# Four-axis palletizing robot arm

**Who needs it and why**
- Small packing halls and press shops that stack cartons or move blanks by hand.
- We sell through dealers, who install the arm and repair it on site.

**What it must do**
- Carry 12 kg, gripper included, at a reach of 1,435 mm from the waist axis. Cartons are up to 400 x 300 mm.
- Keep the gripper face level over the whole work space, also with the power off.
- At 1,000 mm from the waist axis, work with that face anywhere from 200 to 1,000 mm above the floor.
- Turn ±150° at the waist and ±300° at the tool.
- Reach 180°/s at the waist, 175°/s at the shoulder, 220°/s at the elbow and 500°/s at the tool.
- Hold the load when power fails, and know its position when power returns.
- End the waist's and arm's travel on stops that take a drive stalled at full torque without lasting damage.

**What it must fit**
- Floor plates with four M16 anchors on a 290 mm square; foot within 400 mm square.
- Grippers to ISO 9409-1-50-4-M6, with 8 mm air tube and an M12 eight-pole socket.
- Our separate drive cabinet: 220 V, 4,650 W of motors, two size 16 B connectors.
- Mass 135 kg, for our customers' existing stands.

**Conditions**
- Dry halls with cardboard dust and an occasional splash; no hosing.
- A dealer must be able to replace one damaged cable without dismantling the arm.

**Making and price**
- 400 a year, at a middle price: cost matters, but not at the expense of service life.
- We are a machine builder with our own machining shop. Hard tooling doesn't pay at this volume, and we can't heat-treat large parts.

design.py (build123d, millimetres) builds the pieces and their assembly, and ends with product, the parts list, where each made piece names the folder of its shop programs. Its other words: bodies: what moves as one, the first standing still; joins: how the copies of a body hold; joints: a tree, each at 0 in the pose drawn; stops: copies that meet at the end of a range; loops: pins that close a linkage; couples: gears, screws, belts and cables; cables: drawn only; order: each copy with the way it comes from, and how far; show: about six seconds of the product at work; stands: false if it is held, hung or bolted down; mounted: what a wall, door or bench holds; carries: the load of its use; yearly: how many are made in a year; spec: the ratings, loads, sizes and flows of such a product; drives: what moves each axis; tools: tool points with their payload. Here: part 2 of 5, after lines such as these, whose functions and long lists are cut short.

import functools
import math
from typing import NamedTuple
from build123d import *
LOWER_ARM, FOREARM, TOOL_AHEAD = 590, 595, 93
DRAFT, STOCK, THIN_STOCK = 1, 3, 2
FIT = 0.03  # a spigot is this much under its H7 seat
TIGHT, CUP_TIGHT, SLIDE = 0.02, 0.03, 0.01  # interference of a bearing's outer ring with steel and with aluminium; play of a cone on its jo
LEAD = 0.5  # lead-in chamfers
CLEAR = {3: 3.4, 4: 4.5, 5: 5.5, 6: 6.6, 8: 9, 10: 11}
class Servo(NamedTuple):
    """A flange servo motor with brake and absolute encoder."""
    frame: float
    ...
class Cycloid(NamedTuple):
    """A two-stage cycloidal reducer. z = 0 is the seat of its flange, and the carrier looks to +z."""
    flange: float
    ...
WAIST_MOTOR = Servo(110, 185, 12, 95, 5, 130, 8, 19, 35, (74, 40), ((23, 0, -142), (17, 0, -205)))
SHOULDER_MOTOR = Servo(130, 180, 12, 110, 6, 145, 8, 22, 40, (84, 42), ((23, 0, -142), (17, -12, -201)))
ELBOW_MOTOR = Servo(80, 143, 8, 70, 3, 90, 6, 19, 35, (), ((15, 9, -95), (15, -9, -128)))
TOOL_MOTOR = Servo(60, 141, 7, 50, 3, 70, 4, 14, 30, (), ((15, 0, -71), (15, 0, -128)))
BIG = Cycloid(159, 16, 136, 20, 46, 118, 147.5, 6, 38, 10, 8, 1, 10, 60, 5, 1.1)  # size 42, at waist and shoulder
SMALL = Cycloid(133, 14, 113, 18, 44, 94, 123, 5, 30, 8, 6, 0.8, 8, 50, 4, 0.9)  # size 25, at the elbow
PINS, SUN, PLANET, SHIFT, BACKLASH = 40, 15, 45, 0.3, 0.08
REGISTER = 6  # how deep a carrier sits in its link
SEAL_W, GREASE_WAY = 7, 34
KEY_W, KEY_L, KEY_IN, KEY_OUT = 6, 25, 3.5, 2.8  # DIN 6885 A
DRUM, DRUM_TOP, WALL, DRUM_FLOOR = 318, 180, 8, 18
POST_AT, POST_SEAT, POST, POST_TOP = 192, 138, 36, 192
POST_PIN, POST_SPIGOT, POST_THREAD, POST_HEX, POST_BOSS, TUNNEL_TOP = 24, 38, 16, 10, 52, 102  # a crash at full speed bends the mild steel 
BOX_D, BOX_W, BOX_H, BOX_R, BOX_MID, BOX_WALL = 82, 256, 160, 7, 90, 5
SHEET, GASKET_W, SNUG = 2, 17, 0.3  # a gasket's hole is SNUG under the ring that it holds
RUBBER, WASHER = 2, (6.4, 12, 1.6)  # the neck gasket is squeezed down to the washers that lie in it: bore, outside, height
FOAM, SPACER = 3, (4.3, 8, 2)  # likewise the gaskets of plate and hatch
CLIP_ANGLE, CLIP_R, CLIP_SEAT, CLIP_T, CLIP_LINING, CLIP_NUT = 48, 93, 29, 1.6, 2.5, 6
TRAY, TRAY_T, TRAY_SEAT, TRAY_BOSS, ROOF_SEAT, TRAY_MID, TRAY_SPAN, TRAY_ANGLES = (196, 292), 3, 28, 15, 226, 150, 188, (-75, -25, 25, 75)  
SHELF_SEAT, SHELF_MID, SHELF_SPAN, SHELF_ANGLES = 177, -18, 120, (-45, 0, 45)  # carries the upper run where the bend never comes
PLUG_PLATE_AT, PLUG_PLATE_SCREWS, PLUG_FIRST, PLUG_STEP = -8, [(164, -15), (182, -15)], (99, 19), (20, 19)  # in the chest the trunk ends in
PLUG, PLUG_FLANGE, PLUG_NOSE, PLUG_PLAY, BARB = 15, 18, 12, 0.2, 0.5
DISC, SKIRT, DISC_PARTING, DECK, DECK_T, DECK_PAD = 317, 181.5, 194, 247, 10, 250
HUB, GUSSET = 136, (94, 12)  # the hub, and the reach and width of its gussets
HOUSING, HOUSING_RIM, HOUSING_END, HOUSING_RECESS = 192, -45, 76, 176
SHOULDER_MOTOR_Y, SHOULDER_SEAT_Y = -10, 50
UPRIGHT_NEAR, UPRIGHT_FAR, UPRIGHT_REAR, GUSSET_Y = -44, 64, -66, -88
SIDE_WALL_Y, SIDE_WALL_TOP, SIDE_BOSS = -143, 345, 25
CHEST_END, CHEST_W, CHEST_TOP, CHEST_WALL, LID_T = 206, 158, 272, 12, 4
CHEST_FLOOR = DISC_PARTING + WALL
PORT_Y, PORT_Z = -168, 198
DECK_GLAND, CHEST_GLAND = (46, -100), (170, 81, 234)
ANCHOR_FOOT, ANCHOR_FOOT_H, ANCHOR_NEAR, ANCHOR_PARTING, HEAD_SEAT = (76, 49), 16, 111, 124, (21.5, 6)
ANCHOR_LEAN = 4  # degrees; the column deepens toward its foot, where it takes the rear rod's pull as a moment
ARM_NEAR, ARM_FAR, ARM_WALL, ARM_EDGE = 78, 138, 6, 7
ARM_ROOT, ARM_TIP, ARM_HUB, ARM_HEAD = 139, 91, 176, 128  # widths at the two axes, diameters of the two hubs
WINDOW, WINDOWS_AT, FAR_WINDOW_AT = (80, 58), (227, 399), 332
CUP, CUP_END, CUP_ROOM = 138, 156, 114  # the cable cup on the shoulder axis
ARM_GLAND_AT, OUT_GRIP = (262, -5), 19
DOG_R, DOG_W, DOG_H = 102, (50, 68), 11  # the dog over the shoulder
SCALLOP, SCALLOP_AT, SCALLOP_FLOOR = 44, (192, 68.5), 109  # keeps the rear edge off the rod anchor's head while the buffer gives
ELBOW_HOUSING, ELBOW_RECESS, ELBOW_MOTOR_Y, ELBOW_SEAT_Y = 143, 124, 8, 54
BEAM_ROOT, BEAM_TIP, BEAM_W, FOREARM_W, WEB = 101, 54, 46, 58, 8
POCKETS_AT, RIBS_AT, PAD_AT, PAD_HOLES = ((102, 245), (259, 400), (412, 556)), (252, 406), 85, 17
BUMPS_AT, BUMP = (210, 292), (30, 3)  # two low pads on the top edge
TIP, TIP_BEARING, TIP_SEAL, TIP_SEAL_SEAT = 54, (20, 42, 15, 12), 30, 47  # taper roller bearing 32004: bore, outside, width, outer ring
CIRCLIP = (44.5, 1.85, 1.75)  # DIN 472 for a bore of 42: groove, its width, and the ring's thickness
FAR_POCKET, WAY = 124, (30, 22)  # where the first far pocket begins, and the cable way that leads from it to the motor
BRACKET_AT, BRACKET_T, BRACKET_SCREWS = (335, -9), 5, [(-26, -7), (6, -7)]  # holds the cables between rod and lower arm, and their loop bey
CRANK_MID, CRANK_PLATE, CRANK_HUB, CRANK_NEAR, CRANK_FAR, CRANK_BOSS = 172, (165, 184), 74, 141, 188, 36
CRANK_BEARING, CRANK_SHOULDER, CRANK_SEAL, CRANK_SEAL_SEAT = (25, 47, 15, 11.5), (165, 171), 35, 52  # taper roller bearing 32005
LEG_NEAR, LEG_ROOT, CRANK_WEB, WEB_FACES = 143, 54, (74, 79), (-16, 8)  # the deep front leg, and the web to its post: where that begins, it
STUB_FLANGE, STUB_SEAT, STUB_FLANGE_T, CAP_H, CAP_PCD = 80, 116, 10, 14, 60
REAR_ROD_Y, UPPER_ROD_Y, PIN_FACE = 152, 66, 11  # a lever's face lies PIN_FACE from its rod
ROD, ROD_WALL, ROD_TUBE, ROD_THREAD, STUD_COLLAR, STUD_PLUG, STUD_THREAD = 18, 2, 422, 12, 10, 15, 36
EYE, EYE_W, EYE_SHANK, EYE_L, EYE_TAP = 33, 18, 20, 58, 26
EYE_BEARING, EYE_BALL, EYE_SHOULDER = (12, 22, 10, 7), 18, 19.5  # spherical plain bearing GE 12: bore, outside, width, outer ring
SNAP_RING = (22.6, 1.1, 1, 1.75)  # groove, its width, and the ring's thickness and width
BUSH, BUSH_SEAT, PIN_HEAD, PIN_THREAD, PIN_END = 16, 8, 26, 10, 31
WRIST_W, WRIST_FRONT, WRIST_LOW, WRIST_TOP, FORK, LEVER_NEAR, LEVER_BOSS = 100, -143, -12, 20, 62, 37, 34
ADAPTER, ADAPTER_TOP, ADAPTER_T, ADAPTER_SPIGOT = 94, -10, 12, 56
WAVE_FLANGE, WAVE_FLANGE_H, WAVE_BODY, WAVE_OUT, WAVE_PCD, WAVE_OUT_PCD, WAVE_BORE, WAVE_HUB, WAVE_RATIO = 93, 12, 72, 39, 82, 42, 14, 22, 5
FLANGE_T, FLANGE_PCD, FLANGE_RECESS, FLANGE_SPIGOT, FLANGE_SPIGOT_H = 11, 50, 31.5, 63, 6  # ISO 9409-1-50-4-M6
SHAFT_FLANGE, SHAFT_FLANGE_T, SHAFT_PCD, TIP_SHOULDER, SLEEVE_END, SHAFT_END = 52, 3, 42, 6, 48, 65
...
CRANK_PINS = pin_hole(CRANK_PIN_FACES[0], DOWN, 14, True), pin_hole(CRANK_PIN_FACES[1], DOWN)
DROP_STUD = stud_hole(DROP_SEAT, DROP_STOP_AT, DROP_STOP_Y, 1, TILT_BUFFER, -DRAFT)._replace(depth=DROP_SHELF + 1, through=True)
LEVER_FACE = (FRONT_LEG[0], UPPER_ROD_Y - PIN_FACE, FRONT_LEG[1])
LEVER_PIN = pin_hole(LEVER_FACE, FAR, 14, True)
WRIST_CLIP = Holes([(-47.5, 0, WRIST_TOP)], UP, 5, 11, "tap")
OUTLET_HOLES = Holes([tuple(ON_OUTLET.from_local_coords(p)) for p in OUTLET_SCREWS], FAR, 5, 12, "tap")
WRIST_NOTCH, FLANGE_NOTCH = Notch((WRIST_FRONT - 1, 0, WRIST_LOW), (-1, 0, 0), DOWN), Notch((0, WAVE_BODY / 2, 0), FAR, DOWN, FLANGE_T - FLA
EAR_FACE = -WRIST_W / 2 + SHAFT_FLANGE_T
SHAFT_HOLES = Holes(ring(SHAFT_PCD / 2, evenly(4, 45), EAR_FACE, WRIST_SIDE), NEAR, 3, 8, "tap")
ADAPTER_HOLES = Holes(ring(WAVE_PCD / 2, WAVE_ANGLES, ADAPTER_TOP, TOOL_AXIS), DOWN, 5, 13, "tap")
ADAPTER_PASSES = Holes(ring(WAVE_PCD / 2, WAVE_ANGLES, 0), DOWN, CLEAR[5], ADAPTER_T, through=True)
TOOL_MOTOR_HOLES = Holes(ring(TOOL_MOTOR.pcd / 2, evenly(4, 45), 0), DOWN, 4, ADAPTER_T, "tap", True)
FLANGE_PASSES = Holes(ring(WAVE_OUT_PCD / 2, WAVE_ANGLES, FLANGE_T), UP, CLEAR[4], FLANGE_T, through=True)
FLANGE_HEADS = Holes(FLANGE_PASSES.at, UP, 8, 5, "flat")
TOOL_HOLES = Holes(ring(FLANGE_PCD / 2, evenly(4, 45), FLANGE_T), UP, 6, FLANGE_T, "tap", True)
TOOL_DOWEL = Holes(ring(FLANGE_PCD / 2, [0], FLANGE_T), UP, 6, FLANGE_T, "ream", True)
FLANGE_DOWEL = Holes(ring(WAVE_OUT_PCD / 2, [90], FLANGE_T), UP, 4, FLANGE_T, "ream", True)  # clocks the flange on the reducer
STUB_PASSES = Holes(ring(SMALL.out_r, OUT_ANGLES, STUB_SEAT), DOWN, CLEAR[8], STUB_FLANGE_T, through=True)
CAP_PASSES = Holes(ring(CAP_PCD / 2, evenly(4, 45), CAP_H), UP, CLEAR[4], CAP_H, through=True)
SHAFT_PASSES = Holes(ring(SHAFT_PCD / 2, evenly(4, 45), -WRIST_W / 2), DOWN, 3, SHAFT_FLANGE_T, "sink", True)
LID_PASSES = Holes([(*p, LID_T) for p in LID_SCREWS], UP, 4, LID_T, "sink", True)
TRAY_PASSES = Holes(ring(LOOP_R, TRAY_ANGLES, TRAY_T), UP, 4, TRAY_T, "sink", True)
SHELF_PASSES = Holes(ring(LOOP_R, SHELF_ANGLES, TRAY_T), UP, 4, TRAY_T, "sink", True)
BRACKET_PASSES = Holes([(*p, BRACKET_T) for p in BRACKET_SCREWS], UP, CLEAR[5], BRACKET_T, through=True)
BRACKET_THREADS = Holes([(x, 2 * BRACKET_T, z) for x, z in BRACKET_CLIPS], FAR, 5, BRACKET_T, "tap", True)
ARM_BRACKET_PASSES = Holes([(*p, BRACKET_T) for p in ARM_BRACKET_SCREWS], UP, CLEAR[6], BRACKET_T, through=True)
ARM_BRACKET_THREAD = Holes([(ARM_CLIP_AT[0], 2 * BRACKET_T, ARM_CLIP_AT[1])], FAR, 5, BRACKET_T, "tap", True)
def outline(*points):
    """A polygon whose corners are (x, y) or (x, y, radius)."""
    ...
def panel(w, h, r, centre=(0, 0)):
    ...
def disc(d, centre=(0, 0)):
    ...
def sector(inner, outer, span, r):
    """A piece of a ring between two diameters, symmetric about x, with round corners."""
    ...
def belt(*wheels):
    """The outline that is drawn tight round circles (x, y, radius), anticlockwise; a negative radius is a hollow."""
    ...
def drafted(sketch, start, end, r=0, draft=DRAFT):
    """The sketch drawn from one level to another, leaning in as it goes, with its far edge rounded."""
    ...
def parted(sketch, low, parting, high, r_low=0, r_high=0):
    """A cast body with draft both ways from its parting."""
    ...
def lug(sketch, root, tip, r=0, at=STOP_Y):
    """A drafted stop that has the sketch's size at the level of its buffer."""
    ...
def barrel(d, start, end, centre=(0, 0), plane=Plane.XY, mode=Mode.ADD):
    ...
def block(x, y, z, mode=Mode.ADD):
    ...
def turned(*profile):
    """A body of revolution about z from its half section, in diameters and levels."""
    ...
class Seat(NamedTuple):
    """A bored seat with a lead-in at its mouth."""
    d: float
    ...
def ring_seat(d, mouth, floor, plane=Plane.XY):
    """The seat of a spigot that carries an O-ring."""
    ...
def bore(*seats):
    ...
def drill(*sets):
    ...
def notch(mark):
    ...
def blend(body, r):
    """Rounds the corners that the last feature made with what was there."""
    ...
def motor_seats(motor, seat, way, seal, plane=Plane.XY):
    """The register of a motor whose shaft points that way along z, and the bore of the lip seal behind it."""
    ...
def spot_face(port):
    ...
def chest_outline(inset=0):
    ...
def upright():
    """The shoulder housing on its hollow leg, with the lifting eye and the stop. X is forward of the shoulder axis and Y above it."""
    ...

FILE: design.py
def under_deck():
    """The room under the deck and in the chest, round the hub, its gussets and the grease pipe. Under the housing, the anchor and the loop's roof the deck is thick."""
    with BuildPart() as room:
        add(drafted(disc(DISC - 2 * WALL - 2), SKIRT - STOCK, DECK - DECK_T, 5, 2))
        add(drafted(chest_outline(CHEST_WALL), CHEST_FLOOR, CHEST_TOP + STOCK, 0, 0))
        barrel(HUB, SKIRT - STOCK, DECK, mode=CUT)
        extrude(Rot(0, 0, TRAY_MID + 4) * Pos(0, 0, ROOF_SEAT) * sector(HUB - 10, DISC, TRAY_SPAN + 16, 2), DECK - ROOF_SEAT, dir=UP, mode=CUT)
        for angle in (150, 180, 210):
            extrude(Rot(0, 0, angle) * Pos(0, 0, DISC_PARTING) * panel(*GUSSET, 3, (GUSSET[0] / 2, 0)), DECK - DISC_PARTING, mode=CUT)
        barrel(24, 0, DISC / 2, (0, PORT_Z), Plane.XZ, CUT)
        block((-12, 12), (-DISC / 2, 0), (PORT_Z, DECK), CUT)
        extrude(Rot(0, 0, CLIP_ANGLE) * Pos(0, 0, DECK_CLIP_SEAT) * panel(100, 22, 2, (CLIP_R + 14, 0)), DECK - DECK_CLIP_SEAT, mode=CUT)
    return room.part


MOTOR_PAD = WAIST_MOTOR.frame - 3
TURNTABLE_SEATS = (ring_seat(BIG.carrier, WAIST_OUT - REGISTER, WAIST_OUT), *motor_seats(WAIST_MOTOR, DECK_PAD, -1, 47), *motor_seats(SHOULDER_MOTOR, SHOULDER_MOTOR_Y, 1, 52, ON_HOUSING),
                   Seat(BIG.flange + 2, HOUSING_END, SHOULDER_SEAT_Y, plane=ON_HOUSING), ring_seat(BIG.spigot, SHOULDER_SEAT_Y, SHOULDER_SEAT_Y - BIG.back - LEAD, ON_HOUSING))


@functools.cache
def turntable_casting():
    with BuildPart() as table:
        add(parted(disc(DISC), SKIRT - STOCK, DISC_PARTING, DECK, 0, 4))
        add(drafted(chest_outline(), DISC_PARTING, CHEST_TOP + STOCK))
        add(parted(panel(64, 26, 12, (-176, 0)), SKIRT - STOCK, DISC_PARTING, 250))  # the lug that meets the stop post
        add(upright().moved(ON_HOUSING.location))
        add(drafted(outline((-104, UPRIGHT_NEAR + 3), (-104, UPRIGHT_NEAR + 1), (-73, UPRIGHT_NEAR - 5, 24), (-47, SIDE_WALL_Y, 7), (34, SIDE_WALL_Y, 3), (34, SIDE_WALL_Y + 13, 3), (-37, SIDE_WALL_Y + 13, 4), (-63, UPRIGHT_NEAR - 6), (-67, UPRIGHT_NEAR + 3)), DECK - 5, SIDE_WALL_TOP))
        extrude(Plane.XZ.offset(-SIDE_WALL_Y + 5) * outline((18, SIDE_WALL_TOP + 2), (38, SIDE_WALL_TOP - 20), (38, SIDE_WALL_TOP + 2)), -25, mode=CUT)
        for spot in SIDE_BOSSES:
            add(drafted(disc(SIDE_BOSS + 1, spot), -SIDE_WALL_Y - 4, -SIDE_WALL_Y + 6, 3, 4).moved(Plane.XZ.location))
            blend(table, 1.5)
        add(drafted(outline((-18, SKIRT), (18, SKIRT), (18, PORT_Z + 17, 17), (-18, PORT_Z + 17, 17)), DISC / 2 - 6, -PORT_Y, 2, 0).moved(Plane.XZ.location))
        for pad in (panel(MOTOR_PAD, MOTOR_PAD, 6), panel(*ANCHOR_FOOT, 10, (ANCHOR_X, ANCHOR_MID)), disc(44, DECK_GLAND)):
            add(drafted(pad, DECK - 3, DECK_PAD + STOCK))
        barrel(44, -CHEST_GLAND[1] + 8, -CHEST_GLAND[1] - STOCK, CHEST_GLAND[::2], Plane.XZ)
        add(under_deck(), mode=CUT)
        barrel(HUB, SKIRT, WAIST_OUT - REGISTER - STOCK)
        barrel(38, 0, DECK_PAD + STOCK, mode=CUT)
    return table.part


def make_turntable():
    with BuildPart() as table:
        add(turntable_casting())
        barrel(HUB + 4, WAIST_OUT - REGISTER - STOCK, WAIST_OUT - REGISTER, mode=CUT)
        add(turned((HUB + 20, SKIRT - STOCK), (DISC + 2, SKIRT - STOCK), (DISC + 2, SKIRT), (HUB + 20, SKIRT)), mode=CUT)  # the stop lug keeps its full depth
        block((-20, 20), (PORT_Y - 2, -DISC / 2 + 6), (SKIRT - STOCK, SKIRT), CUT)
        for pad in (panel(MOTOR_PAD + 1, MOTOR_PAD + 1, 6), panel(ANCHOR_FOOT[0] + 1, ANCHOR_FOOT[1] + 1, 10, (ANCHOR_X, ANCHOR_MID)), disc(45, DECK_GLAND)):
            extrude(Pos(0, 0, DECK_PAD) * pad, STOCK, mode=CUT)
        block((60, CHEST_END + 5), (-DISC / 2 + 35, DISC / 2), (CHEST_TOP, CHEST_TOP + STOCK), CUT)
        barrel(46, -CHEST_GLAND[1], -CHEST_GLAND[1] - STOCK, CHEST_GLAND[::2], Plane.XZ, CUT)
        barrel(HOUSING_RECESS - 4, SHOULDER_MOTOR_Y - STOCK, SHOULDER_MOTOR_Y, plane=ON_HOUSING, mode=CUT)
        barrel(HOUSING + 4, HOUSING_END, BLOCK_WEB, plane=ON_HOUSING, mode=CUT)
        bore(*TURNTABLE_SEATS)
        drill(WAIST_MOTOR_HOLES, WAIST_OUT_HEADS, WAIST_OUT_HOLES, WAIST_DOWEL, WAIST_FILL, *WAIST_FILL_WAYS, LID_HOLES, ANCHOR_SEAT, ANCHOR_DOWELS, DECK_GLAND_HOLE, CHEST_GLAND_HOLE, TURNTABLE_CLIP)
        drill(DECK_FIXINGS, CHEST_DRAINS, SHOULDER_MOTOR_HOLES, SHOULDER_CASE, SHOULDER_PORT, spot_face(SHOULDER_PORT), grease_way(SHOULDER_PORT), BACK_STUD, HOUSING_ZERO)
        drill(ROOF_HOLES, PLUG_PLATE_HOLES, CHEST_EARTH, RECESS_SPOT, RECESS_PORT, grease_way(RECESS_PORT))
        notch(TURNTABLE_NOTCH)
    return table.part


ANCHOR_SEATS = (Seat(BUSH, ANCHOR_FACE, ANCHOR_FACE - BUSH_SEAT, (0, ANCHOR_H)),)

@functools.cache
def anchor_casting():
    """X across the column, Y up from the deck."""
    with BuildPart() as anchor:
        add(parted(belt((0, ANCHOR_H, 16), (-14, 10, 6), (14, 10, 6)), ANCHOR_FACE - ANCHOR_FOOT[1], ANCHOR_PARTING, ANCHOR_FACE - 3, 0, 5))
        split(bisect_by=Plane(Pos(0, ANCHOR_H, ANCHOR_NEAR + 4) * Rot(ANCHOR_LEAN, 0, 0)))
        fillet(anchor.faces().sort_by(Axis.Z)[0].edges(), 5)
        add(parted(disc(CRANK_BOSS + 2, (0, ANCHOR_H)), ANCHOR_NEAR, ANCHOR_PARTING, ANCHOR_FACE + THIN_STOCK, 4, 0))
        add(parted(panel(ANCHOR_FOOT[0], ANCHOR_FOOT_H + 2 * THIN_STOCK, 1.5, (0, ANCHOR_FOOT_H / 2)), ANCHOR_FACE - ANCHOR_FOOT[1], ANCHOR_PARTING, ANCHOR_FACE))
        blend(anchor, 2)
    return anchor.part


def make_rod_anchor():
    with BuildPart() as anchor:
        add(anchor_casting())
        block((-50, 50), (-5, 0), (0, 200), CUT)
        barrel(CRANK_BOSS + 4, ANCHOR_FACE, ANCHOR_FACE + THIN_STOCK, (0, ANCHOR_H), mode=CUT)
        for side in (-1, 1):  # seats of the screw heads
            block((side * HEAD_SEAT[0], side * ANCHOR_FOOT[0]), (ANCHOR_FOOT_H, ANCHOR_FOOT_H + HEAD_SEAT[1]), (0, 200), CUT)
        bore(*ANCHOR_SEATS)
        drill(ANCHOR_FOOT_HOLES, ANCHOR_FOOT_DOWELS, ANCHOR_PIN)
    return anchor.part


def arm_half(x, inset=0):
    return (ARM_ROOT + (ARM_TIP - ARM_ROOT) * x / LOWER_ARM) / 2 - inset


def ledge(centre, inner, outer, width, way):
    """A piece of a ring about a hinge, on that side of it."""
    with BuildSketch() as sketch:
        with Locations((centre, 0)):
            Circle(outer)
            Circle(inner, mode=CUT)
        with Locations((centre + way * outer, 0)):
            Rectangle(2 * outer, width, mode=Mode.INTERSECT)
        fillet(sketch.vertices(), 3)
    return sketch.sketch


def arm_room():
    """The hollow of the lower arm with its windows and the cable way to the cup. The rear wall is thick where the shoulder's buffer strikes, and the near wall under the elbow's dog."""
    walls = (84, -1, ARM_WALL), (522, -1, ARM_WALL), (522, 1, ARM_WALL), (145, 1, ARM_WALL), (122, 1, 14), (84, 1, 14)
    with BuildPart() as room:
        add(parted(outline(*[(x, side * arm_half(x, wall), 12) for x, side, wall in walls]), ARM_NEAR + ARM_WALL, ARM_MID, ARM_FAR - ARM_WALL, 4, 4))
        add(drafted(disc(SCALLOP + 2 * ARM_WALL, SCALLOP_AT), ARM_FAR, SCALLOP_FLOOR - ARM_WALL, 4, 0), mode=CUT)
        add(drafted(panel(100, ARM_ROOT, 8, (LOWER_ARM - ELBOW_STOP_AT + 6, 0)), ARM_NEAR, ARM_NEAR + STOP_WALL, 0, 30), mode=CUT)
        for x in WINDOWS_AT:
            extrude(Pos(0, 0, ARM_MID) * panel(*WINDOW, 20, (x, 0)), ARM_NEAR - ARM_MID)
        extrude(Pos(0, 0, ARM_MID) * panel(*WINDOW, 20, (FAR_WINDOW_AT, 0)), ARM_FAR - ARM_MID)
        extrude(Plane.YZ.offset(CUP_ROOM / 2 - 12) * panel(50, 26, 10, (0, ARM_FAR - ARM_WALL - 13.5)), 50, dir=REAR)
    return room.part


ARM_SEATS = (Seat(BIG.spigot + 4, ARM_NEAR - 1, SHOULDER_OUT_Y - REGISTER, lead=0), ring_seat(BIG.carrier, SHOULDER_OUT_Y - REGISTER, SHOULDER_OUT_Y),
             Seat(SMALL.spigot + 3, ARM_NEAR - 1, ELBOW_OUT_Y - REGISTER, plane=ARM_TOP, lead=0), ring_seat(SMALL.carrier, ELBOW_OUT_Y - REGISTER, ELBOW_OUT_Y, ARM_TOP),
             Seat(STUB_FLANGE, ARM_FAR, STUB_SEAT, plane=ARM_TOP))
TAIL_FACE, TAIL_CUTTER = (FORWARD_STOP_AT - BUFFER[0] / 2 - 1, TAIL_END + 8), 12  # the buffer's seat is milled, and runs out in the cutter's radius


@functools.cache
def lower_arm_casting():
    with BuildPart() as arm:
        with BuildSketch(mode=Mode.PRIVATE) as side:
            Polygon((0, -ARM_ROOT / 2), (LOWER_ARM, -ARM_TIP / 2), (LOWER_ARM, ARM_TIP / 2), (0, ARM_ROOT / 2), align=None)
            Circle(ARM_HUB / 2)
            add(disc(ARM_HEAD, (LOWER_ARM, 0)))
            fillet(side.vertices().filter_by(lambda v: abs(v.Y) > 1), 50)
        add(parted(side.sketch, ARM_NEAR, ARM_MID, ARM_FAR, ARM_EDGE, ARM_EDGE))
        add(drafted(disc(CUP + 1), ARM_FAR - 2, CUP_END + STOCK))
        blend(arm, 4)
        add(drafted(disc(46, ARM_GLAND_AT), ARM_FAR - 2, ARM_GLAND_HOLE.at[0][2] + STOCK))
        blend(arm, 3)
        add(parted(outline((386, -arm_half(386) + 3), (386, -arm_half(386) - 10, 4), (444, -arm_half(444) - 11, 4), (444, -arm_half(444) + 3)), ARM_NEAR + 5, ARM_MID, ARM_FAR - 5, 3, 3))  # the pad on the front edge
        face = BUFFER[1] - THIN_STOCK
        add(parted(outline(*[(*placed(TAIL, x, face + y), r) for x, y, r in ((55, 0, 3), (TAIL_END, 0, 3), (TAIL_END, 21, 8), (50, 45, 3))]), ARM_MID - TAIL_W / 2, ARM_MID, ARM_MID + TAIL_W / 2, 1.5, 1.5))
        add(drafted(disc(SCALLOP + 1, SCALLOP_AT), ARM_FAR, SCALLOP_FLOOR), mode=CUT)
        add(drafted(ledge(0, 130, 142, 112, 1), ARM_NEAR + 3, ARM_NEAR - 14, 2, 2))
        add(drafted(outline((DOG_R, -DOG_W[0] / 2, 3), (134, -DOG_W[1] / 2, 3), (134, DOG_W[1] / 2, 3), (DOG_R, DOG_W[0] / 2, 3)), ARM_NEAR + 3, ARM_NEAR - DOG_H, 2, 2))
        blend(arm, 2)
        add(drafted(ledge(LOWER_ARM, 121, 133, 84, -1), ARM_NEAR + 3, ARM_NEAR - 14, 2, 2))
        blend(arm, 2)
        add(lug(outline(*[(*placed(DOG * FLANKS[side], FLANK_ENDS[end], 0), 3) for side, end in ((1, 0), (1, 1), (-1, 1), (-1, 0))]), ARM_NEAR + 3, STOP_SPAN[0], 1))
        add(arm_room(), mode=CUT)
        add(drafted(disc(CUP_ROOM + 1), CUP_END + STOCK, SHOULDER_OUT_Y + OUT_GRIP - 2, 4), mode=CUT)
        barrel(2 * BIG.out_r + 22, SHOULDER_OUT_Y + 5, SHOULDER_OUT_Y + OUT_GRIP + STOCK)
        for seat in ARM_SEATS:
            add(drafted(disc(seat.d - 2 * STOCK, (seat.plane.origin.X, 0)), ARM_NEAR if seat.floor > seat.mouth else ARM_FAR, seat.floor + math.copysign(STOCK, seat.mouth - seat.floor), 0, 2), mode=CUT)
    return arm.part


def make_lower_arm():
    with BuildPart() as arm:
        add(lower_arm_casting())
        barrel(CUP + 4, CUP_END, CUP_END + STOCK, mode=CUT)
        barrel(2 * BIG.out_r + 26, SHOULDER_OUT_Y + OUT_GRIP, SHOULDER_OUT_Y + OUT_GRIP + STOCK, mode=CUT)
        barrel(48, ARM_GLAND_HOLE.at[0][2], ARM_FAR + 10, ARM_GLAND_AT, mode=CUT)
        extrude(TAIL * Pos(0, 0, ARM_NEAR) * belt(*[(x, BUFFER[1] - TAIL_CUTTER / 2, TAIL_CUTTER / 2) for x in TAIL_FACE]), ARM_FAR - ARM_NEAR, dir=UP, mode=CUT)
        bore(*ARM_SEATS)
        drill(SHOULDER_OUT_HOLES, ELBOW_OUT_HOLES, SHOULDER_DOWEL, ELBOW_DOWEL, *PINION_ROOMS, STUB_RELIEF, CUP_HOLES, ARM_GLAND_HOLE, ARM_FIXINGS)
        drill(ARM_ZERO, TAIL_ZERO, TAIL_STUD, *FLANK_STUDS, DOG_HOLE, ARM_EARTH, ARM_BRACKET_HOLES, *ARM_PORTS[0], *ARM_PORTS[1])
    return arm.part


def beam_half(x, inset=0):
    return (BEAM_ROOT + (BEAM_TIP - BEAM_ROOT) * x / FOREARM) / 2 - inset


def beam_outline(start, end, inset, r):
    return outline(*[(x, side * beam_half(x, inset), r) for x, side in ((start, -1), (end, -1), (end, 1), (start, 1))])


CABLE_WAY = Vector(165, 0, 26), Vector(55, 0, -18)  # from the far pocket into the motor's recess
WAY_PLANE = Plane(CABLE_WAY[0], FAR, CABLE_WAY[1] - CABLE_WAY[0])
# One bore takes both wrist bearings, which stand on two circlips. The bore round the pinion is made with the reducer's seat, and the motor's register is set true to it
FOREARM_SEATS = (*motor_seats(ELBOW_MOTOR, ELBOW_MOTOR_Y, 1, 47), Seat(SMALL.flange + 1, HOUSING_END, ELBOW_SEAT_Y), ring_seat(SMALL.spigot, ELBOW_SEAT_Y, ELBOW_SEAT_Y - SMALL.back - LEAD), Seat(42, 27, ELBOW_MOTOR_Y - STOCK, lead=0),
                 Seat(TIP_BEARING[1] - CUP_TIGHT, FOREARM_W / 2 - SEAL_W, -FOREARM_W / 2 - THIN_STOCK, (FOREARM, 0)), *[Seat(TIP_SEAL_SEAT, side * FOREARM_W / 2, side * (FOREARM_W / 2 - SEAL_W), (FOREARM, 0)) for side in (-1, 1)])
TIP_GROOVES = [sorted(side * (TIP_SHOULDER - CIRCLIP[2] + w) for w in (0, CIRCLIP[1])) for side in (-1, 1)]


def forearm_pockets(side):
    with BuildPart() as pockets:
        for start, end in POCKETS_AT:
            start = max(start, FAR_POCKET) if side > 0 else start
            shape = belt((end - 6, 0, 6), (start + 6, beam_half(start, 26), 6), (start + 6, -beam_half(start, 26), 6)) if end > RIBS_AT[1] + 10 else beam_outline(start, end, 20, 6)
            add(drafted(shape, side * (FOREARM_W / 2 + THIN_STOCK), side * WEB / 2, 3, 2))
        if side < 0:  # the ramp over the cable way
            start = POCKETS_AT[0][0]
            extrude(Plane.XZ * outline((start - 5, 0), (start - 5, -FOREARM_W / 2), (start + 32, 0)), 50, both=True, mode=CUT)
    return pockets.part


def forearm_stops():
    """The two lugs that meet the buffers on the lower arm's dog"""
    end = ELBOW_STOP_AT + ELBOW_BUFFER[0] / 2 - 1
    with BuildPart() as stops:
        add(lug(FOLD_STOP * outline((60, 0), (end, 0, 2), (end - 3, 24, 8), (50, 32)), FOREARM_W / 2 - 2, STOP_SPAN[1]))
        add(lug(OPEN_STOP * outline((60, 0), (40, -48), (end - 2, -12, 5), (end, 0, 2)), OPEN_LUG_FOOT, STOP_SPAN[1]))
    return stops.part


def rise_lug():
    """Stands on the lower chord, and carries the buffer under the upper rod's eye"""
    with BuildPart() as seat:
        add(lug(RISE_STOP * panel(*RISE_LUG, 3, (RISE_STOP_AT + (RISE_LUG[0] - TILT_BUFFER[0]) / 2, -RISE_LUG[1] / 2)), 0, RISE_LUG_TOP, at=RISE_STOP_Y))
        extrude(RISE_STOP * Plane.YZ.offset(RISE_STOP_AT).location * panel(RISE_WAY[0], 2 * RISE_WAY[1], 6), RISE_LUG[0], both=True, mode=CUT)
    return seat.part


def drop_horn():
    """Reaches over the lower arm's head to the buffer in the crank's web"""
    inner, outer = HORN
    with BuildPart() as horn:
        add(lug(DROP_STOP * outline((ELBOW_RECESS / 2, 0), (outer, 0, 2), (outer, HORN_T, 16), (ELBOW_RECESS / 2 - 10, HORN_T)), OPEN_LUG_FOOT, HORN_TOP + STOCK, at=DROP_STOP_Y))
        add(drafted(DROP_STOP * panel(2 * inner, 4 * HORN_T, 6), HORN_TOP + STOCK, STOP_SPAN[1], 3), mode=CUT)
        extrude(DROP_STOP * Plane.XZ.location * outline((inner, OPEN_LUG_FOOT), (outer + 2, HORN_KNEE), (outer + 2, OPEN_LUG_FOOT)), 2 * HORN_T, both=True, mode=CUT)
    return horn.part


@functools.cache
def forearm_casting():
    with BuildPart() as arm:
        add(parted(beam_outline(30, FOREARM, 0, 8), -BEAM_W / 2, 0, BEAM_W / 2, 6, 6))
        add(parted(beam_outline(30, FOREARM, 10, 5), -FOREARM_W / 2, 0, FOREARM_W / 2, 2, 2))
        fillet(arm.edges(Select.NEW).filter_by(lambda edge: edge.length > BEAM_ROOT), 2)
        add(parted(disc(ELBOW_HOUSING), HOUSING_RIM, 0, HOUSING_END + STOCK, 2, 0))
        blend(arm, 2)
        add(forearm_stops())
        add(drop_horn())
        add(drafted(belt((*FOREARM_ZERO.at[0][:2], 10), (0, -ELBOW_RECESS / 2 + 8, 16)), 0, FOREARM_W / 2, 2))  # the ear of the zero pin
        for x in BUMPS_AT:
            add(parted(Pos(x, beam_half(x)) * Rot(0, 0, -BEAM_TAPER) * panel(BUMP[0], 2 * BUMP[1], 2.5), 6 - BEAM_W / 2, 0, BEAM_W / 2 - 6, 1, 1))
        add(parted(disc(TIP + 2, (FOREARM, 0)), -FOREARM_W / 2 - THIN_STOCK, 0, FOREARM_W / 2 + THIN_STOCK))
        for side in (-1, 1):
            add(forearm_pockets(side), mode=CUT)
            add(drafted(disc(TIP_BEARING[1] - 6, (FOREARM, 0)), side * (FOREARM_W / 2 + THIN_STOCK), 0, 0, 2), mode=CUT)
        add(rise_lug())
        for spot in CLIP_SPOTS:
            add(parted(disc(19, spot), -FOREARM_W / 2, 0, FOREARM_W / 2))
        add([drafted(belt((x, y, 8), (x, -beam_half(x, 17), 6)), 0, FOREARM_W / 2) for x, y, _ in BRACKET_HOLES.at])
        add(drafted(disc(ELBOW_RECESS + 1), HOUSING_RIM, ELBOW_MOTOR_Y + 2, 1), mode=CUT)
        barrel(ELBOW_RECESS - 16, ELBOW_MOTOR_Y + 3, ELBOW_MOTOR_Y - STOCK)
        add(drafted(disc(SMALL.flange - 5), HOUSING_END + STOCK, ELBOW_SEAT_Y + STOCK), mode=CUT)
        add(drafted(disc(SMALL.spigot - 2 * STOCK), ELBOW_SEAT_Y + STOCK, 26, 3), mode=CUT)
        barrel(37, HOUSING_RIM, ELBOW_SEAT_Y, mode=CUT)
        extrude(WAY_PLANE * panel(*WAY, 9), (CABLE_WAY[1] - CABLE_WAY[0]).length, mode=CUT)
    return arm.part


def make_forearm():
    with BuildPart() as arm:
        add(forearm_casting())
        barrel(ELBOW_HOUSING + 4, HOUSING_END, HOUSING_END + STOCK, mode=CUT)
        barrel(ELBOW_RECESS - 12, ELBOW_MOTOR_Y - STOCK, ELBOW_MOTOR_Y, mode=CUT)
        barrel(2 * HORN_T, HORN_TOP, HORN_TOP + STOCK, HORN_AT, mode=CUT)
        for side in (-1, 1):
            barrel(TIP + 6, side * FOREARM_W / 2, side * (FOREARM_W / 2 + THIN_STOCK), (FOREARM, 0), mode=CUT)
        bore(*FOREARM_SEATS)
        for span in TIP_GROOVES:
            barrel(CIRCLIP[0], *span, (FOREARM, 0), mode=CUT)
        drill(ELBOW_MOTOR_HOLES, ELBOW_CASE, FOREARM_FIXINGS, FOREARM_NEAR_HOLES, FOREARM_CLIPS, BRACKET_HOLES, FOREARM_ZERO, ELBOW_PORT, ELBOW_WAY, RISE_STUD)
    return arm.part


CRANK_SEATS = (Seat(CRANK_SEAL_SEAT, CRANK_NEAR, CRANK_NEAR + SEAL_W), Seat(CRANK_BEARING[1] - CUP_TIGHT, CRANK_NEAR + SEAL_W, CRANK_SHOULDER[0]), Seat(CRANK_BEARING[1] - CUP_TIGHT, CRANK_FAR, CRANK_SHOULDER[1]),
               *[Seat(BUSH, z, z + BUSH_SEAT, (x, y)) for x, y, z in CRANK_PIN_FACES])


@functools.cache
def crank_casting():
    near, far = CRANK_PLATE
    with BuildPart() as crank:
        add(parted(belt((0, 0, 32), (*CRANK_FRONT, 15), (*CRANK_REAR, 13), (-178, -92, -150)), near, CRANK_MID, far, 3, 3))
        add(parted(disc(CRANK_HUB), CRANK_NEAR - THIN_STOCK, CRANK_MID, CRANK_FAR + THIN_STOCK))
        blend(crank, 2)
        add(drafted(belt((0, 0, LEG_ROOT / 2), (*CRANK_FRONT, CRANK_BOSS / 2 - 3)), CRANK_MID, LEG_NEAR, 4))
        for (x, y, z), d in zip(CRANK_PIN_FACES, (CRANK_BOSS - 5, CRANK_BOSS)):
            add(parted(disc(d, (x, y)), z - THIN_STOCK, CRANK_MID, CRANK_PIN_FACES[0][2] + BUSH_SEAT + CRANK_PINS[0].depth, 0, 2))
        end = math.hypot(*CRANK_FRONT) + 2
        add(drafted(CRANK_LEG * panel(end - CRANK_WEB[0], WEB_FACES[1] - WEB_FACES[0], 5, ((end + CRANK_WEB[0]) / 2, sum(WEB_FACES) / 2)), CRANK_MID, CRANK_WEB[1]))
        add(drafted(CRANK_LEG * belt((CRANK_WEB[0] + 10, -2.5, 17), (140, -1, 14)), LEG_NEAR + 2, LEG_NEAR - 16, 0, 20))  # the web's flared foot
        room = DROP_STOP_AT + DROP_ROOM
        shelf = outline((CRANK_WEB[0] + 2, TILT_BUFFER[1] - 12, 3), (CRANK_WEB[0] + 2, -DROP_SHELF, 6), (room, -DROP_SHELF, 10), (room + 12, TILT_BUFFER[1] - 12, 3))
        add(parted(DROP_SEAT * shelf, CRANK_WEB[1], CRANK_MID, far))  # the buffer's shelf
        add(lug(DROP_SEAT * panel(room, 2 * TILT_BUFFER[1], 6, (room / 2, TILT_BUFFER[1])), CRANK_WEB[1], DROP_STOP_Y + DROP_ROOM, 5, DROP_STOP_Y), mode=CUT)
        for window in (belt((58, 84, 9), (22, 81, 9), (22, 58, 9)), belt((-105, 71, 8), (-52, 52, 8), (-52, 75, 8))):
            add([drafted(window, CRANK_FAR, CRANK_MID, 0, 3), drafted(window, LEG_NEAR, CRANK_MID, 0, 1.7)], mode=CUT)
        add([drafted(disc(CRANK_BEARING[1] - 6), z, CRANK_MID, 0, math.degrees(1 / abs(z - CRANK_MID))) for z in (CRANK_NEAR - THIN_STOCK, CRANK_FAR + THIN_STOCK)], mode=CUT)
    return crank.part


def make_bell_crank():
    with BuildPart() as crank:
        add(crank_casting())
        barrel(CRANK_HUB + 4, CRANK_NEAR - THIN_STOCK, CRANK_NEAR, mode=CUT)
        barrel(CRANK_HUB + 4, CRANK_FAR, CRANK_FAR + THIN_STOCK, mode=CUT)
        for x, y, z in CRANK_PIN_FACES:
            barrel(CRANK_BOSS + 4, z - THIN_STOCK, z, (x, y), mode=CUT)
        bore(*CRANK_SEATS)
        drill(CAP_HOLES, *CRANK_PINS, DROP_STUD)
    return crank.part


WRIST_SEATS = (Seat(ADAPTER, WRIST_LOW, ADAPTER_TOP, plane=TOOL_AXIS), Seat(TIP_SEAL, EAR_FACE, WRIST_W / 2 + 5, plane=WRIST_SIDE), Seat(BUSH, LEVER_FACE[1], LEVER_FACE[1] - BUSH_SEAT, CRANK_FRONT, WRIST_SIDE))


@functools.cache
def wrist_casting():
    fork, side = FORK / 2, WRIST_W / 2
    with BuildPart() as wrist:
        add(parted(outline((WRIST_FRONT, -side, 16), (-22, -side + 1.5), (-22, -fork - 1), (-38, -fork - 1, 5), (-38, fork + 1, 5), (-22, fork + 1), (-22, side - 1.5), (WRIST_FRONT, side, 16)), WRIST_LOW, 0, WRIST_TOP, 2, 3))
        add(drafted(disc(ADAPTER + 3, (-TOOL_AHEAD, 0)), WRIST_LOW + 2, WRIST_LOW - THIN_STOCK))
        with Locations(WRIST_SIDE):
            add(drafted(disc(TIP), -fork, EAR_FACE - THIN_STOCK))
            add(drafted(disc(TIP), fork, side + 3, 3))
            add(drafted(belt((0, 7, 18), (-WRIST_FRONT - 16, 6, 12), (*CRANK_FRONT, LEVER_BOSS / 2 - 2)), LEVER_FAR, LEVER_NEAR, 2))
            add(drafted(belt((52, 33, 6), (117, 33, 6), (115, 76, 8)), LEVER_NEAR - 1, LEVER_NEAR + 7, 2, 5), mode=CUT)
            add(drafted(panel(*LEVER_WAY), LEVER_FAR + 1, LEVER_NEAR - 1), mode=CUT)
            add(drafted(disc(LEVER_BOSS, CRANK_FRONT), LEVER_FACE[1] + THIN_STOCK, LEVER_FACE[1] - BUSH_SEAT - LEVER_PIN.depth, 3))
        add([drafted(panel(TOOL_MOTOR.frame + 6, TOOL_MOTOR.frame + 6, 6, (-TOOL_AHEAD, 0)), z, 0, 0, math.degrees(0.8 / abs(z))) for z in (WRIST_LOW - THIN_STOCK, WRIST_TOP)], mode=CUT)
    return wrist.part


def make_wrist_body():
    with BuildPart() as wrist:
        add(wrist_casting())
        barrel(ADAPTER + 6, WRIST_LOW - THIN_STOCK, WRIST_LOW, plane=TOOL_AXIS, mode=CUT)
        barrel(TIP + 2, EAR_FACE - 4, EAR_FACE, plane=WRIST_SIDE, mode=CUT)
        barrel(LEVER_BOSS + 4, LEVER_FACE[1], LEVER_FACE[1] + THIN_STOCK, CRANK_FRONT, WRIST_SIDE, CUT)
        bore(*WRIST_SEATS)
        drill(ADAPTER_HOLES, SHAFT_HOLES, LEVER_PIN, WRIST_CLIP, OUTLET_HOLES)
        notch(WRIST_NOTCH)
    return wrist.part


# Gears
def gear(module, teeth, shift):
    """Involute teeth of 20 degrees, one of them on +x."""
    pressure = math.radians(20)
    pitch, base = module * teeth / 2, module * teeth / 2 * math.cos(pressure)
    tip, root = pitch + module * (1 + shift), pitch - module * (1.25 - shift)
    half = (module * (math.pi / 2 + 2 * shift * math.tan(pressure)) - BACKLASH) / (2 * pitch) + math.tan(pressure) - pressure
    start = max(base, root)
    radii = [start + (tip - start) * k * k / 16 for k in range(5)]
    flank = [(r, math.degrees(half - math.tan(math.acos(base / r)) + math.acos(base / r))) for r in radii]
    flank = [(root, flank[0][1])] * (root < base) + flank
    return outline(*[polar(r, turn + a) for turn in evenly(teeth) for r, a in [(r, -a) for r, a in flank] + flank[::-1]])


class Pinion(NamedTuple):
    """z = 0 is the motor's flange."""
    motor: Servo
    unit: Cycloid
    hub: float
    teeth: float  # where the planets begin

    @property
    def end(self):
        return self.teeth + self.unit.face + 1


def planets_at(unit):
    return unit.out - 2.5 - unit.face

WAIST_PINION = Pinion(WAIST_MOTOR, BIG, 30, DECK_PAD - WAIST_OUT + 2.5)
SHOULDER_PINION = Pinion(SHOULDER_MOTOR, BIG, 35, SHOULDER_SEAT_Y - SHOULDER_MOTOR_Y + planets_at(BIG))
ELBOW_PINION = Pinion(ELBOW_MOTOR, SMALL, 30, ELBOW_SEAT_Y - ELBOW_MOTOR_Y + planets_at(SMALL))
PINION_FLOOR, CHIP_ROOM = 4, 3


def pinion_section(pinion):
    """Outside and inside of the turned blank, from the motor outward: diameters and levels."""
    motor, m = pinion.motor, pinion.unit.module
    start, shoulder, neck, tip = motor.pilot_h + 1, motor.reach + PINION_FLOOR, round(m * (SUN - 2.5 + 2 * SHIFT) - 0.5), m * (SUN + 2 + 2 * SHIFT)
    outside = [(pinion.hub - 1.5, start), (pinion.hub, start + 2), (pinion.hub, shoulder - 1), (pinion.hub - 2, shoulder), (neck, shoulder), (neck, pinion.teeth - 1), (tip, pinion.teeth - 1), (tip, pinion.end)]
    relief = motor.shaft + 2 * KEY_OUT + 0.4
    inside = [(motor.shaft + 1, start), (motor.shaft, start + LEAD), (motor.shaft, motor.reach - CHIP_ROOM), (relief, motor.reach - CHIP_ROOM), (relief, motor.reach), (CLEAR[5], motor.reach), (CLEAR[5], pinion.end)]
    return outside, inside


def input_pinion(pinion):
    outside, inside = pinion_section(pinion)
    with BuildPart() as part:
        add(turned(*outside[:-2], (outside[-3][0], pinion.end), *inside[::-1]))
        extrude(Pos(0, 0, pinion.teeth - 1) * gear(pinion.unit.module, SUN, SHIFT), pinion.unit.face + 2, dir=UP)
        barrel(CLEAR[5], 0, pinion.end, mode=CUT)
        block((0, pinion.motor.shaft / 2 + KEY_OUT), (-KEY_W / 2, KEY_W / 2), (0, pinion.motor.reach - 1), CUT)
    return part.part


def make_waist_pinion():
    return input_pinion(WAIST_PINION)


def make_shoulder_pinion():
    return input_pinion(SHOULDER_PINION)


def make_elbow_pinion():
    return input_pinion(ELBOW_PINION)


# Turned pieces: outside and inside in diameters and levels
POST_H = POST_TOP - POST_SEAT
POST_SECTION = [(9.4, -POST_SPIGOT - POST_THREAD), (12, 1.3 - POST_SPIGOT - POST_THREAD), (12, -POST_SPIGOT - 4), (9.4, -POST_SPIGOT - 4), (9.4, -POST_SPIGOT),
                (POST_PIN - 2, -POST_SPIGOT), (POST_PIN - FIT, 1 - POST_SPIGOT), (POST_PIN - FIT, POST_H - 1), (POST_PIN - 2, POST_H)]
STUB_SHOULDER, STUB_NUT = CRANK_SHOULDER[0] - CRANK_BEARING[2], CRANK_SHOULDER[1] + CRANK_BEARING[2]
STUB_END, STUB_JOURNAL = STUB_NUT + 12, CRANK_BEARING[0] - SLIDE
STUB_SECTION = [(STUB_FLANGE - 1, STUB_SEAT), (STUB_FLANGE - FIT, STUB_SEAT + LEAD), (STUB_FLANGE - FIT, STUB_SEAT + STUB_FLANGE_T), (CRANK_SEAL, STUB_SEAT + STUB_FLANGE_T), (CRANK_SEAL, STUB_SHOULDER - 2), (CRANK_SEAL - 2, STUB_SHOULDER),
                (STUB_JOURNAL, STUB_SHOULDER), (STUB_JOURNAL, STUB_NUT - 4.5), (STUB_JOURNAL - 1, STUB_NUT - 4), (17.5, STUB_NUT - 4), (17.5, STUB_NUT - 1), (20, STUB_NUT - 1), (20, STUB_END - 1.2), (17.6, STUB_END)]
CAP_SPIGOT = CRANK_BEARING[1] - CUP_TIGHT - 2 * FIT
CAP_SECTION = [(CRANK_BEARING[1] - 1, -2.5), (CAP_SPIGOT, -2), (CAP_SPIGOT, 0), (CRANK_HUB - 1, 0), (CRANK_HUB - 1, CAP_H - 1), (CRANK_HUB - 3, CAP_H)], [(41, -2.5), (41, CAP_H - 2.5)]
TIP_INNER, TIP_JOURNAL = TIP_SHOULDER + TIP_BEARING[2], TIP_BEARING[0] - SLIDE
SHAFT_SECTION = [(SHAFT_FLANGE - 1, -WRIST_W / 2), (SHAFT_FLANGE, LEAD - WRIST_W / 2), (SHAFT_FLANGE, EAR_FACE), (TIP_SEAL - FIT, EAR_FACE), (TIP_SEAL - FIT, -TIP_INNER - 1.5), (TIP_SEAL - 1.5, -TIP_INNER),
                 (TIP_JOURNAL, -TIP_INNER), (TIP_JOURNAL, SLEEVE_END - 8.5), (TIP_JOURNAL - 1, SLEEVE_END - 8), (9.4, SLEEVE_END - 8), (9.4, SLEEVE_END - 4), (12, SLEEVE_END - 4), (12, SHAFT_END - 1.3), (9.4, SHAFT_END)]
SLEEVE_SECTION = [(TIP_SEAL - 1.5, TIP_INNER), (TIP_SEAL - FIT, TIP_INNER + 1.5), (TIP_SEAL - FIT, SLEEVE_END - LEAD), (TIP_SEAL - 1, SLEEVE_END)], [(TIP_BEARING[0] + 1, TIP_INNER), (TIP_JOURNAL + FIT, TIP_INNER + LEAD), (TIP_JOURNAL + FIT, SLEEVE_END - 6), (13, SLEEVE_END - 6), (13, SLEEVE_END)]
# A spacer and a shim lie between the cones of each pair, and the nuts are drawn tight. Both pass the pressed cups, so that the shim can be taken out and peeled until the preload is 0.02 to 0.05
WRIST_SPACER = [(25, -TIP_SHOULDER), (25, TIP_SHOULDER - SHIM)], [(TIP_BEARING[0] + 2, -TIP_SHOULDER), (TIP_BEARING[0] + 0.1, 1 - TIP_SHOULDER), (TIP_BEARING[0] + 0.1, TIP_SHOULDER - SHIM)]
CRANK_SPACER = [(30, CRANK_SHOULDER[0]), (30, CRANK_SHOULDER[1] - SHIM)], [(CRANK_BEARING[0] + 1, CRANK_SHOULDER[0]), (CRANK_BEARING[0] + 0.1, CRANK_SHOULDER[0] + LEAD), (CRANK_BEARING[0] + 0.1, CRANK_SHOULDER[1] - SHIM)]
ADAPTER_FLOOR = TOOL_MOTOR.pilot_h + LEAD
ADAPTER_SECTION = ([(ADAPTER - 1, 0), (ADAPTER - FIT, LEAD), (ADAPTER - FIT, ADAPTER_T), (ADAPTER_SPIGOT - FIT, ADAPTER_T), (ADAPTER_SPIGOT - FIT, ADAPTER_T + 2.5), (ADAPTER_SPIGOT - 1, ADAPTER_T + 3)],
                   [(TOOL_MOTOR.pilot + 1, 0), (TOOL_MOTOR.pilot, LEAD), (TOOL_MOTOR.pilot, ADAPTER_FLOOR), (36, ADAPTER_FLOOR), (35, ADAPTER_FLOOR + LEAD), (35, ADAPTER_FLOOR + SEAL_W + LEAD), (29, ADAPTER_FLOOR + SEAL_W + LEAD), (29, ADAPTER_T + 3)])
FLANGE_SECTION = ([(WAVE_BORE - 1, -4), (WAVE_BORE - FIT, LEAD - 4), (WAVE_BORE - FIT, 0), (WAVE_BODY - 1, 0), (WAVE_BODY, LEAD), (WAVE_BODY, FLANGE_T - FLANGE_SPIGOT_H),
                   (FLANGE_SPIGOT - 0.02, FLANGE_T - FLANGE_SPIGOT_H), (FLANGE_SPIGOT - 0.02, FLANGE_T - LEAD), (FLANGE_SPIGOT - 1, FLANGE_T)],  # the spigot is h8
                  [(FLANGE_RECESS, FLANGE_T - 6), (FLANGE_RECESS, FLANGE_T - LEAD), (FLANGE_RECESS + 1, FLANGE_T)])
BALL_FACE, RACE_FACE = EYE_BEARING[2] / 2, EYE_BEARING[3] / 2
PIN_NECK, PIN_SHANK, PIN_TOP, PIN_HEX, PIN_HEX_DEPTH = -EYE_W / 2 - 0.5, PIN_FACE + BUSH_SEAT - 4, -EYE_W / 2 - 3.5, 6, 5
PIN_SECTION = [(PIN_HEAD - 2, PIN_TOP), (PIN_HEAD, PIN_TOP + 1), (PIN_HEAD, PIN_NECK), (15, PIN_NECK), (15, -BALL_FACE), (EYE_BEARING[0] - 0.02, -BALL_FACE), (EYE_BEARING[0] - 0.02, PIN_SHANK - LEAD), (EYE_BEARING[0] - 1, PIN_SHANK),
               (7.8, PIN_SHANK), (7.8, PIN_SHANK + 3), (PIN_THREAD, PIN_SHANK + 3), (PIN_THREAD, PIN_END - 1.1), (7.8, PIN_END)]
BUSH_END = PIN_FACE + BUSH_SEAT
BUSH_SECTION = [(BUSH - 1, BALL_FACE), (BUSH + 0.03, BALL_FACE + LEAD), (BUSH + 0.03, BUSH_END - 1), (BUSH - 0.6, BUSH_END)], [(EYE_BEARING[0], BALL_FACE), (EYE_BEARING[0], BUSH_END)]
STUD_END = STUD_COLLAR + STUD_THREAD
STUD_SECTION = [(ROD - 2 * ROD_WALL - 1, -STUD_PLUG), (ROD - 2 * ROD_WALL - 0.25, LEAD - STUD_PLUG), (ROD - 2 * ROD_WALL - 0.25, 0), (ROD, 0), (ROD, STUD_COLLAR - 2), (ROD - 4, STUD_COLLAR),
                (9.4, STUD_COLLAR), (9.4, STUD_COLLAR + 4), (ROD_THREAD, STUD_COLLAR + 4), (ROD_THREAD, STUD_END - 1.3), (9.4, STUD_END)]


def solid_of(outside, inside=()):
    """Revolves a section; an end that the inside doesn't reach is closed."""
    first, last = outside[0][1], outside[-1][1]
    if not inside:
        return turned((0, first), *outside, (0, last))
    if inside[0][1] > first:
        return turned((0, first), *outside, *inside[::-1], (0, inside[0][1]))
    return turned(*outside, *([(0, last), (0, inside[-1][1])] if inside[-1][1] < last else []), *inside[::-1])


def make_stop_post():
    with BuildPart() as post:
        add(solid_of(POST_SECTION))
        extrude(Pos(0, 0, POST_H) * hexagon(POST_HEX), POST_HEX - 2, dir=DOWN, mode=CUT)
        barrel(POST_HEX, POST_H - POST_HEX, POST_H, mode=CUT)
    return post.part


def make_crank_stub():
    with BuildPart() as stub:
        add(solid_of(STUB_SECTION))
        drill(STUB_PASSES)
    return stub.part


def make_crank_cap():
    with BuildPart() as cap:
        add(solid_of(*CAP_SECTION))
        drill(CAP_PASSES)
    return cap.part


def make_wrist_shaft():
    with BuildPart() as shaft:
        add(solid_of(SHAFT_SECTION))
        drill(SHAFT_PASSES)
    return shaft.part


def make_wrist_sleeve():
    with BuildPart() as sleeve:
        add(solid_of(*SLEEVE_SECTION))
    return sleeve.part


def make_wrist_spacer():
    with BuildPart() as spacer:
        add(solid_of(*WRIST_SPACER))
    return spacer.part


def make_crank_spacer():
    with BuildPart() as spacer:
        add(solid_of(*CRANK_SPACER))
    return spacer.part


def make_motor_adapter():
    with BuildPart() as adapter:
        add(solid_of(*ADAPTER_SECTION))
        drill(ADAPTER_PASSES, TOOL_MOTOR_HOLES)
    return adapter.part


def make_tool_flange():
    with BuildPart() as flange:
        add(solid_of(*FLANGE_SECTION))
        drill(FLANGE_PASSES, FLANGE_HEADS, TOOL_HOLES, TOOL_DOWEL, FLANGE_DOWEL)
        notch(FLANGE_NOTCH)
    return flange.part


def hexagon(across):
    return outline(*[polar(across / math.sqrt(3), a) for a in evenly(6)])


def make_rod_pin():
    with BuildPart() as pin:
        add(solid_of(PIN_SECTION))
        extrude(Pos(0, 0, PIN_TOP) * hexagon(PIN_HEX), PIN_HEX_DEPTH, dir=UP, mode=CUT)
        barrel(PIN_HEX, PIN_TOP, PIN_TOP + PIN_HEX_DEPTH + 2, mode=CUT)
    return pin.part


def make_pin_bush():
    with BuildPart() as bush:
        add(solid_of(*BUSH_SECTION))
    return bush.part


def make_rod_stud():
    with BuildPart() as stud:
        add(solid_of(STUD_SECTION))
    return stud.part


def make_rod_tube():
    with BuildPart() as tube:
        barrel(ROD, -ROD_TUBE / 2, ROD_TUBE / 2)
        barrel(ROD - 2 * ROD_WALL, -ROD_TUBE / 2, ROD_TUBE / 2, mode=CUT)
    return tube.part


EYE_THREAD = Holes([(EYE_L, 0, 0)], REAR, ROD_THREAD, EYE_TAP, "tap")
EYE_SEAT = Seat(EYE_BEARING[1] - TIGHT, EYE_W / 2, -RACE_FACE)


def eye_blank():
    with BuildPart() as blank:
        Sphere(EYE / 2, rotation=(0, 90, 0))
        add(turned((0, 0), (EYE_SHANK, 0), (EYE_SHANK, EYE_L - LEAD), (EYE_SHANK - 1, EYE_L), (0, EYE_L)).moved(Plane.YZ.location))
    return blank.part


def make_rod_eye():
    with BuildPart() as eye:
        add(eye_blank())
        block((-EYE, EYE_L), (-EYE, EYE), (-EYE_W / 2, EYE_W / 2), Mode.INTERSECT)  # the flats also take the spanner
        bore(EYE_SEAT)
        barrel(EYE_SHOULDER, -EYE_W, 0, mode=CUT)
        barrel(SNAP_RING[0], RACE_FACE, RACE_FACE + SNAP_RING[1], mode=CUT)
        drill(EYE_THREAD)
    return eye.part


# Flat pieces
def flat(sketch, thickness, holes):
    """A cut sheet; holes are (diameter, centres) or ((width, height), centres)."""
    with BuildPart() as sheet:
        with BuildSketch():
            add(sketch)
            for d, centres in holes:
                with Locations(*centres):
                    if isinstance(d, tuple):
                        Rectangle(*d, mode=CUT)
                    else:
                        Circle(d / 2, mode=CUT)
        extrude(amount=thickness)
    return sheet.part


def make_connector_plate():
    with BuildSketch() as plate:
        RectangleRounded(BOX_W, BOX_H, BOX_R)
        with Locations(*[(0, y) for y in SOCKETS_AT]):
            RectangleRounded(*SOCKET_CUT, 2, mode=CUT)
        add(panel(*HATCH_WINDOW, BOX_R, HATCH_AT), mode=CUT)
    return flat(plate.sketch, SHEET, [(CLEAR[4], PLATE_SCREWS), (NUT_SHANK, SOCKET_NUTS + HATCH_NUTS), (STANDOFF_D, BOARD_POSTS), (CLEAR[6], [EARTH_AT]), (AIR_THREAD + 0.3, [AIR_INLET])])


def make_battery_hatch():
    return flat(panel(*HATCH, BOX_R), SHEET, [(CLEAR[4], HATCH_SCREWS), (STANDOFF_D, HOLDER_POSTS)])


BOX_FRAME = (BOX_W, BOX_H), (BOX_W - 2 * GASKET_W, BOX_H - 2 * GASKET_W), PLATE_SCREWS
HATCH_FRAME = HATCH, HATCH_WINDOW, HATCH_SCREWS


def foam_frame(outside, window, screws):
    with BuildSketch() as frame:
        RectangleRounded(*outside, BOX_R)
        RectangleRounded(*window, BOX_R, mode=CUT)
    return flat(frame.sketch, FOAM, [(SPACER[1] - SNUG, screws)])


def make_box_gasket():
    return foam_frame(*BOX_FRAME)


def make_hatch_gasket():
    return foam_frame(*HATCH_FRAME)


NECK_GASKET_HOLES = [(WASHER[1] - SNUG, NECK_SCREWS), *[(d - CABLE_GRIP, [NECK_PASSES[line]]) for line, d in LINES.items()]]


def make_neck_gasket():
    """Shuts the box off from the drum, and grips each cable. A slit through each row of holes opens to let a made-up cable pass"""
    with BuildSketch() as gasket:
        add(panel(*NECK_PAD, NECK_MID))
        for (start, y), (end, _) in NECK_SLITS:
            with Locations(((start + end) / 2, y)):
                Rectangle(start - end, SLIT, mode=CUT)
    return flat(gasket.sketch, RUBBER, NECK_GASKET_HOLES)


def make_loop_tray():
    with BuildPart() as tray:
        extrude(sector(*TRAY, TRAY_SPAN, 6), TRAY_T, dir=UP)
        drill(TRAY_PASSES)
    return tray.part


def make_loop_shelf():
    with BuildPart() as shelf:
        extrude(sector(*TRAY, SHELF_SPAN, 18), TRAY_T, dir=UP)
        drill(SHELF_PASSES)
    return shelf.part


class Angle(NamedTuple):
    """A plate that is bent up once, along x, with an inside radius of its thickness. The foot is given in x and y, the leg in x and z."""
    t: float
    foot: list
    leg: list
    foot_holes: list = []
    leg_holes: list = []


BRACKET = Angle(BRACKET_T, [(-36, 0), (-36, -16, 5), (16, -16, 5), (16, 0)], [(16, 2 * BRACKET_T), (16, 122, 20), (-73, 204, 10), (-97, 204, 8), (-97, 170, 15), (-44, 98, 30), (-36, 2 * BRACKET_T + 20), (-36, 2 * BRACKET_T)])
ARM_BRACKET = Angle(BRACKET_T, [(108, 0), (108, -52, 6), (143, -52, 20), (143, 0)], [(143, 2 * BRACKET_T), (143, 30), (111, 132, 4), (89, 132, 4), (89, 98, 15), (108, 30), (108, 2 * BRACKET_T)])
PLUG_PLATE = Angle(SHEET, [(154, 0), (154, -22, 3), (190, -22, 3), (190, 0)], [(190, 2 * SHEET), (190, 16, 4), (171, 30, 4), (151, 68, 3), (88, 68, 3), (88, 8, 3), (154, 8, 2), (154, 2 * SHEET)],
                   [(CLEAR[5], PLUG_PLATE_SCREWS)], [(AIR_THREAD + 0.3, [PLUG_SPOTS["air"]]), ((PLUG + PLUG_PLAY,) * 2, [PLUG_SPOTS[line] for line in PLUGGED])])
OUTLET = Angle(SHEET, [(-21, 0), (-21, -76, 4), (13, -76, 4), (13, 0)], [(13, 2 * SHEET), (13, 55, 6), (-21, 55, 6), (-21, 2 * SHEET)], [(CLEAR[5], OUTLET_SCREWS)], [(AIR_THREAD + 0.3, [AIR_OUTLET]), (SIGNAL_THREAD + 0.3, [SIGNAL_OUTLET])])


def bent(plate):
    t, left, right = plate.t, plate.foot[0][0], plate.foot[-1][0]
    with BuildPart() as sheet:
        add(flat(outline(*plate.foot), t, plate.foot_holes))
        add(flat(outline(*plate.leg), t, plate.leg_holes).moved(Plane.XZ.offset(-2 * t).location))
        with BuildSketch(Plane.YZ.offset(left)):
            with Locations((0, 2 * t)):
                Circle(2 * t)
                Circle(t, mode=CUT)
            Rectangle(2 * t, 2 * t, align=Align.MIN, mode=Mode.INTERSECT)
        extrude(amount=right - left)
    return sheet.part


def make_cable_bracket():
    with BuildPart() as bracket:
        add(bent(BRACKET))
        drill(BRACKET_PASSES, BRACKET_THREADS)
    return bracket.part


def make_arm_bracket():
    with BuildPart() as bracket:
        add(bent(ARM_BRACKET))
        drill(ARM_BRACKET_PASSES, ARM_BRACKET_THREAD)
    return bracket.part


def make_plug_plate():
    return bent(PLUG_PLATE)


def make_outlet_plate():
    return bent(OUTLET)


def make_chest_lid():
    with BuildPart() as lid:
        extrude(chest_outline(1), LID_T, dir=UP)
        drill(LID_PASSES)
    return lid.part


def make_cup_cover():
    return flat(disc(CUP), SHEET, [(32.4, [(0, 0)]), (CLEAR[4], [p[:2] for p in CUP_HOLES.at])])


def make_battery_board():
    return flat(panel(*BOARD, BOARD_R), BOARD_T, [(3.2, corners(*BOARD_SCREWS))])


# Bought: servo motors. z = 0 is the flange, and the shaft points to +z. Their windings, brakes, encoders and bearings are plain bodies
HEAD = {3: (5.5, 2.5), 4: (7, 3), 5: (8.5, 4), 6: (10, 5), 8: (13, 6), 10: (16, 8)}  # ISO 4762: head and key
SOCKET_H = 8


def servo_inside(motor):
    """Stator diameter, and the levels of the stator's ends, the rear bearing, the brake's back and the encoder."""
    length = motor.length - (0 if motor.cap else 22)
    return round(0.82 * motor.frame), -motor.flange - 10, -0.62 * length, -0.62 * length - 12, -length + 6, -length - 3
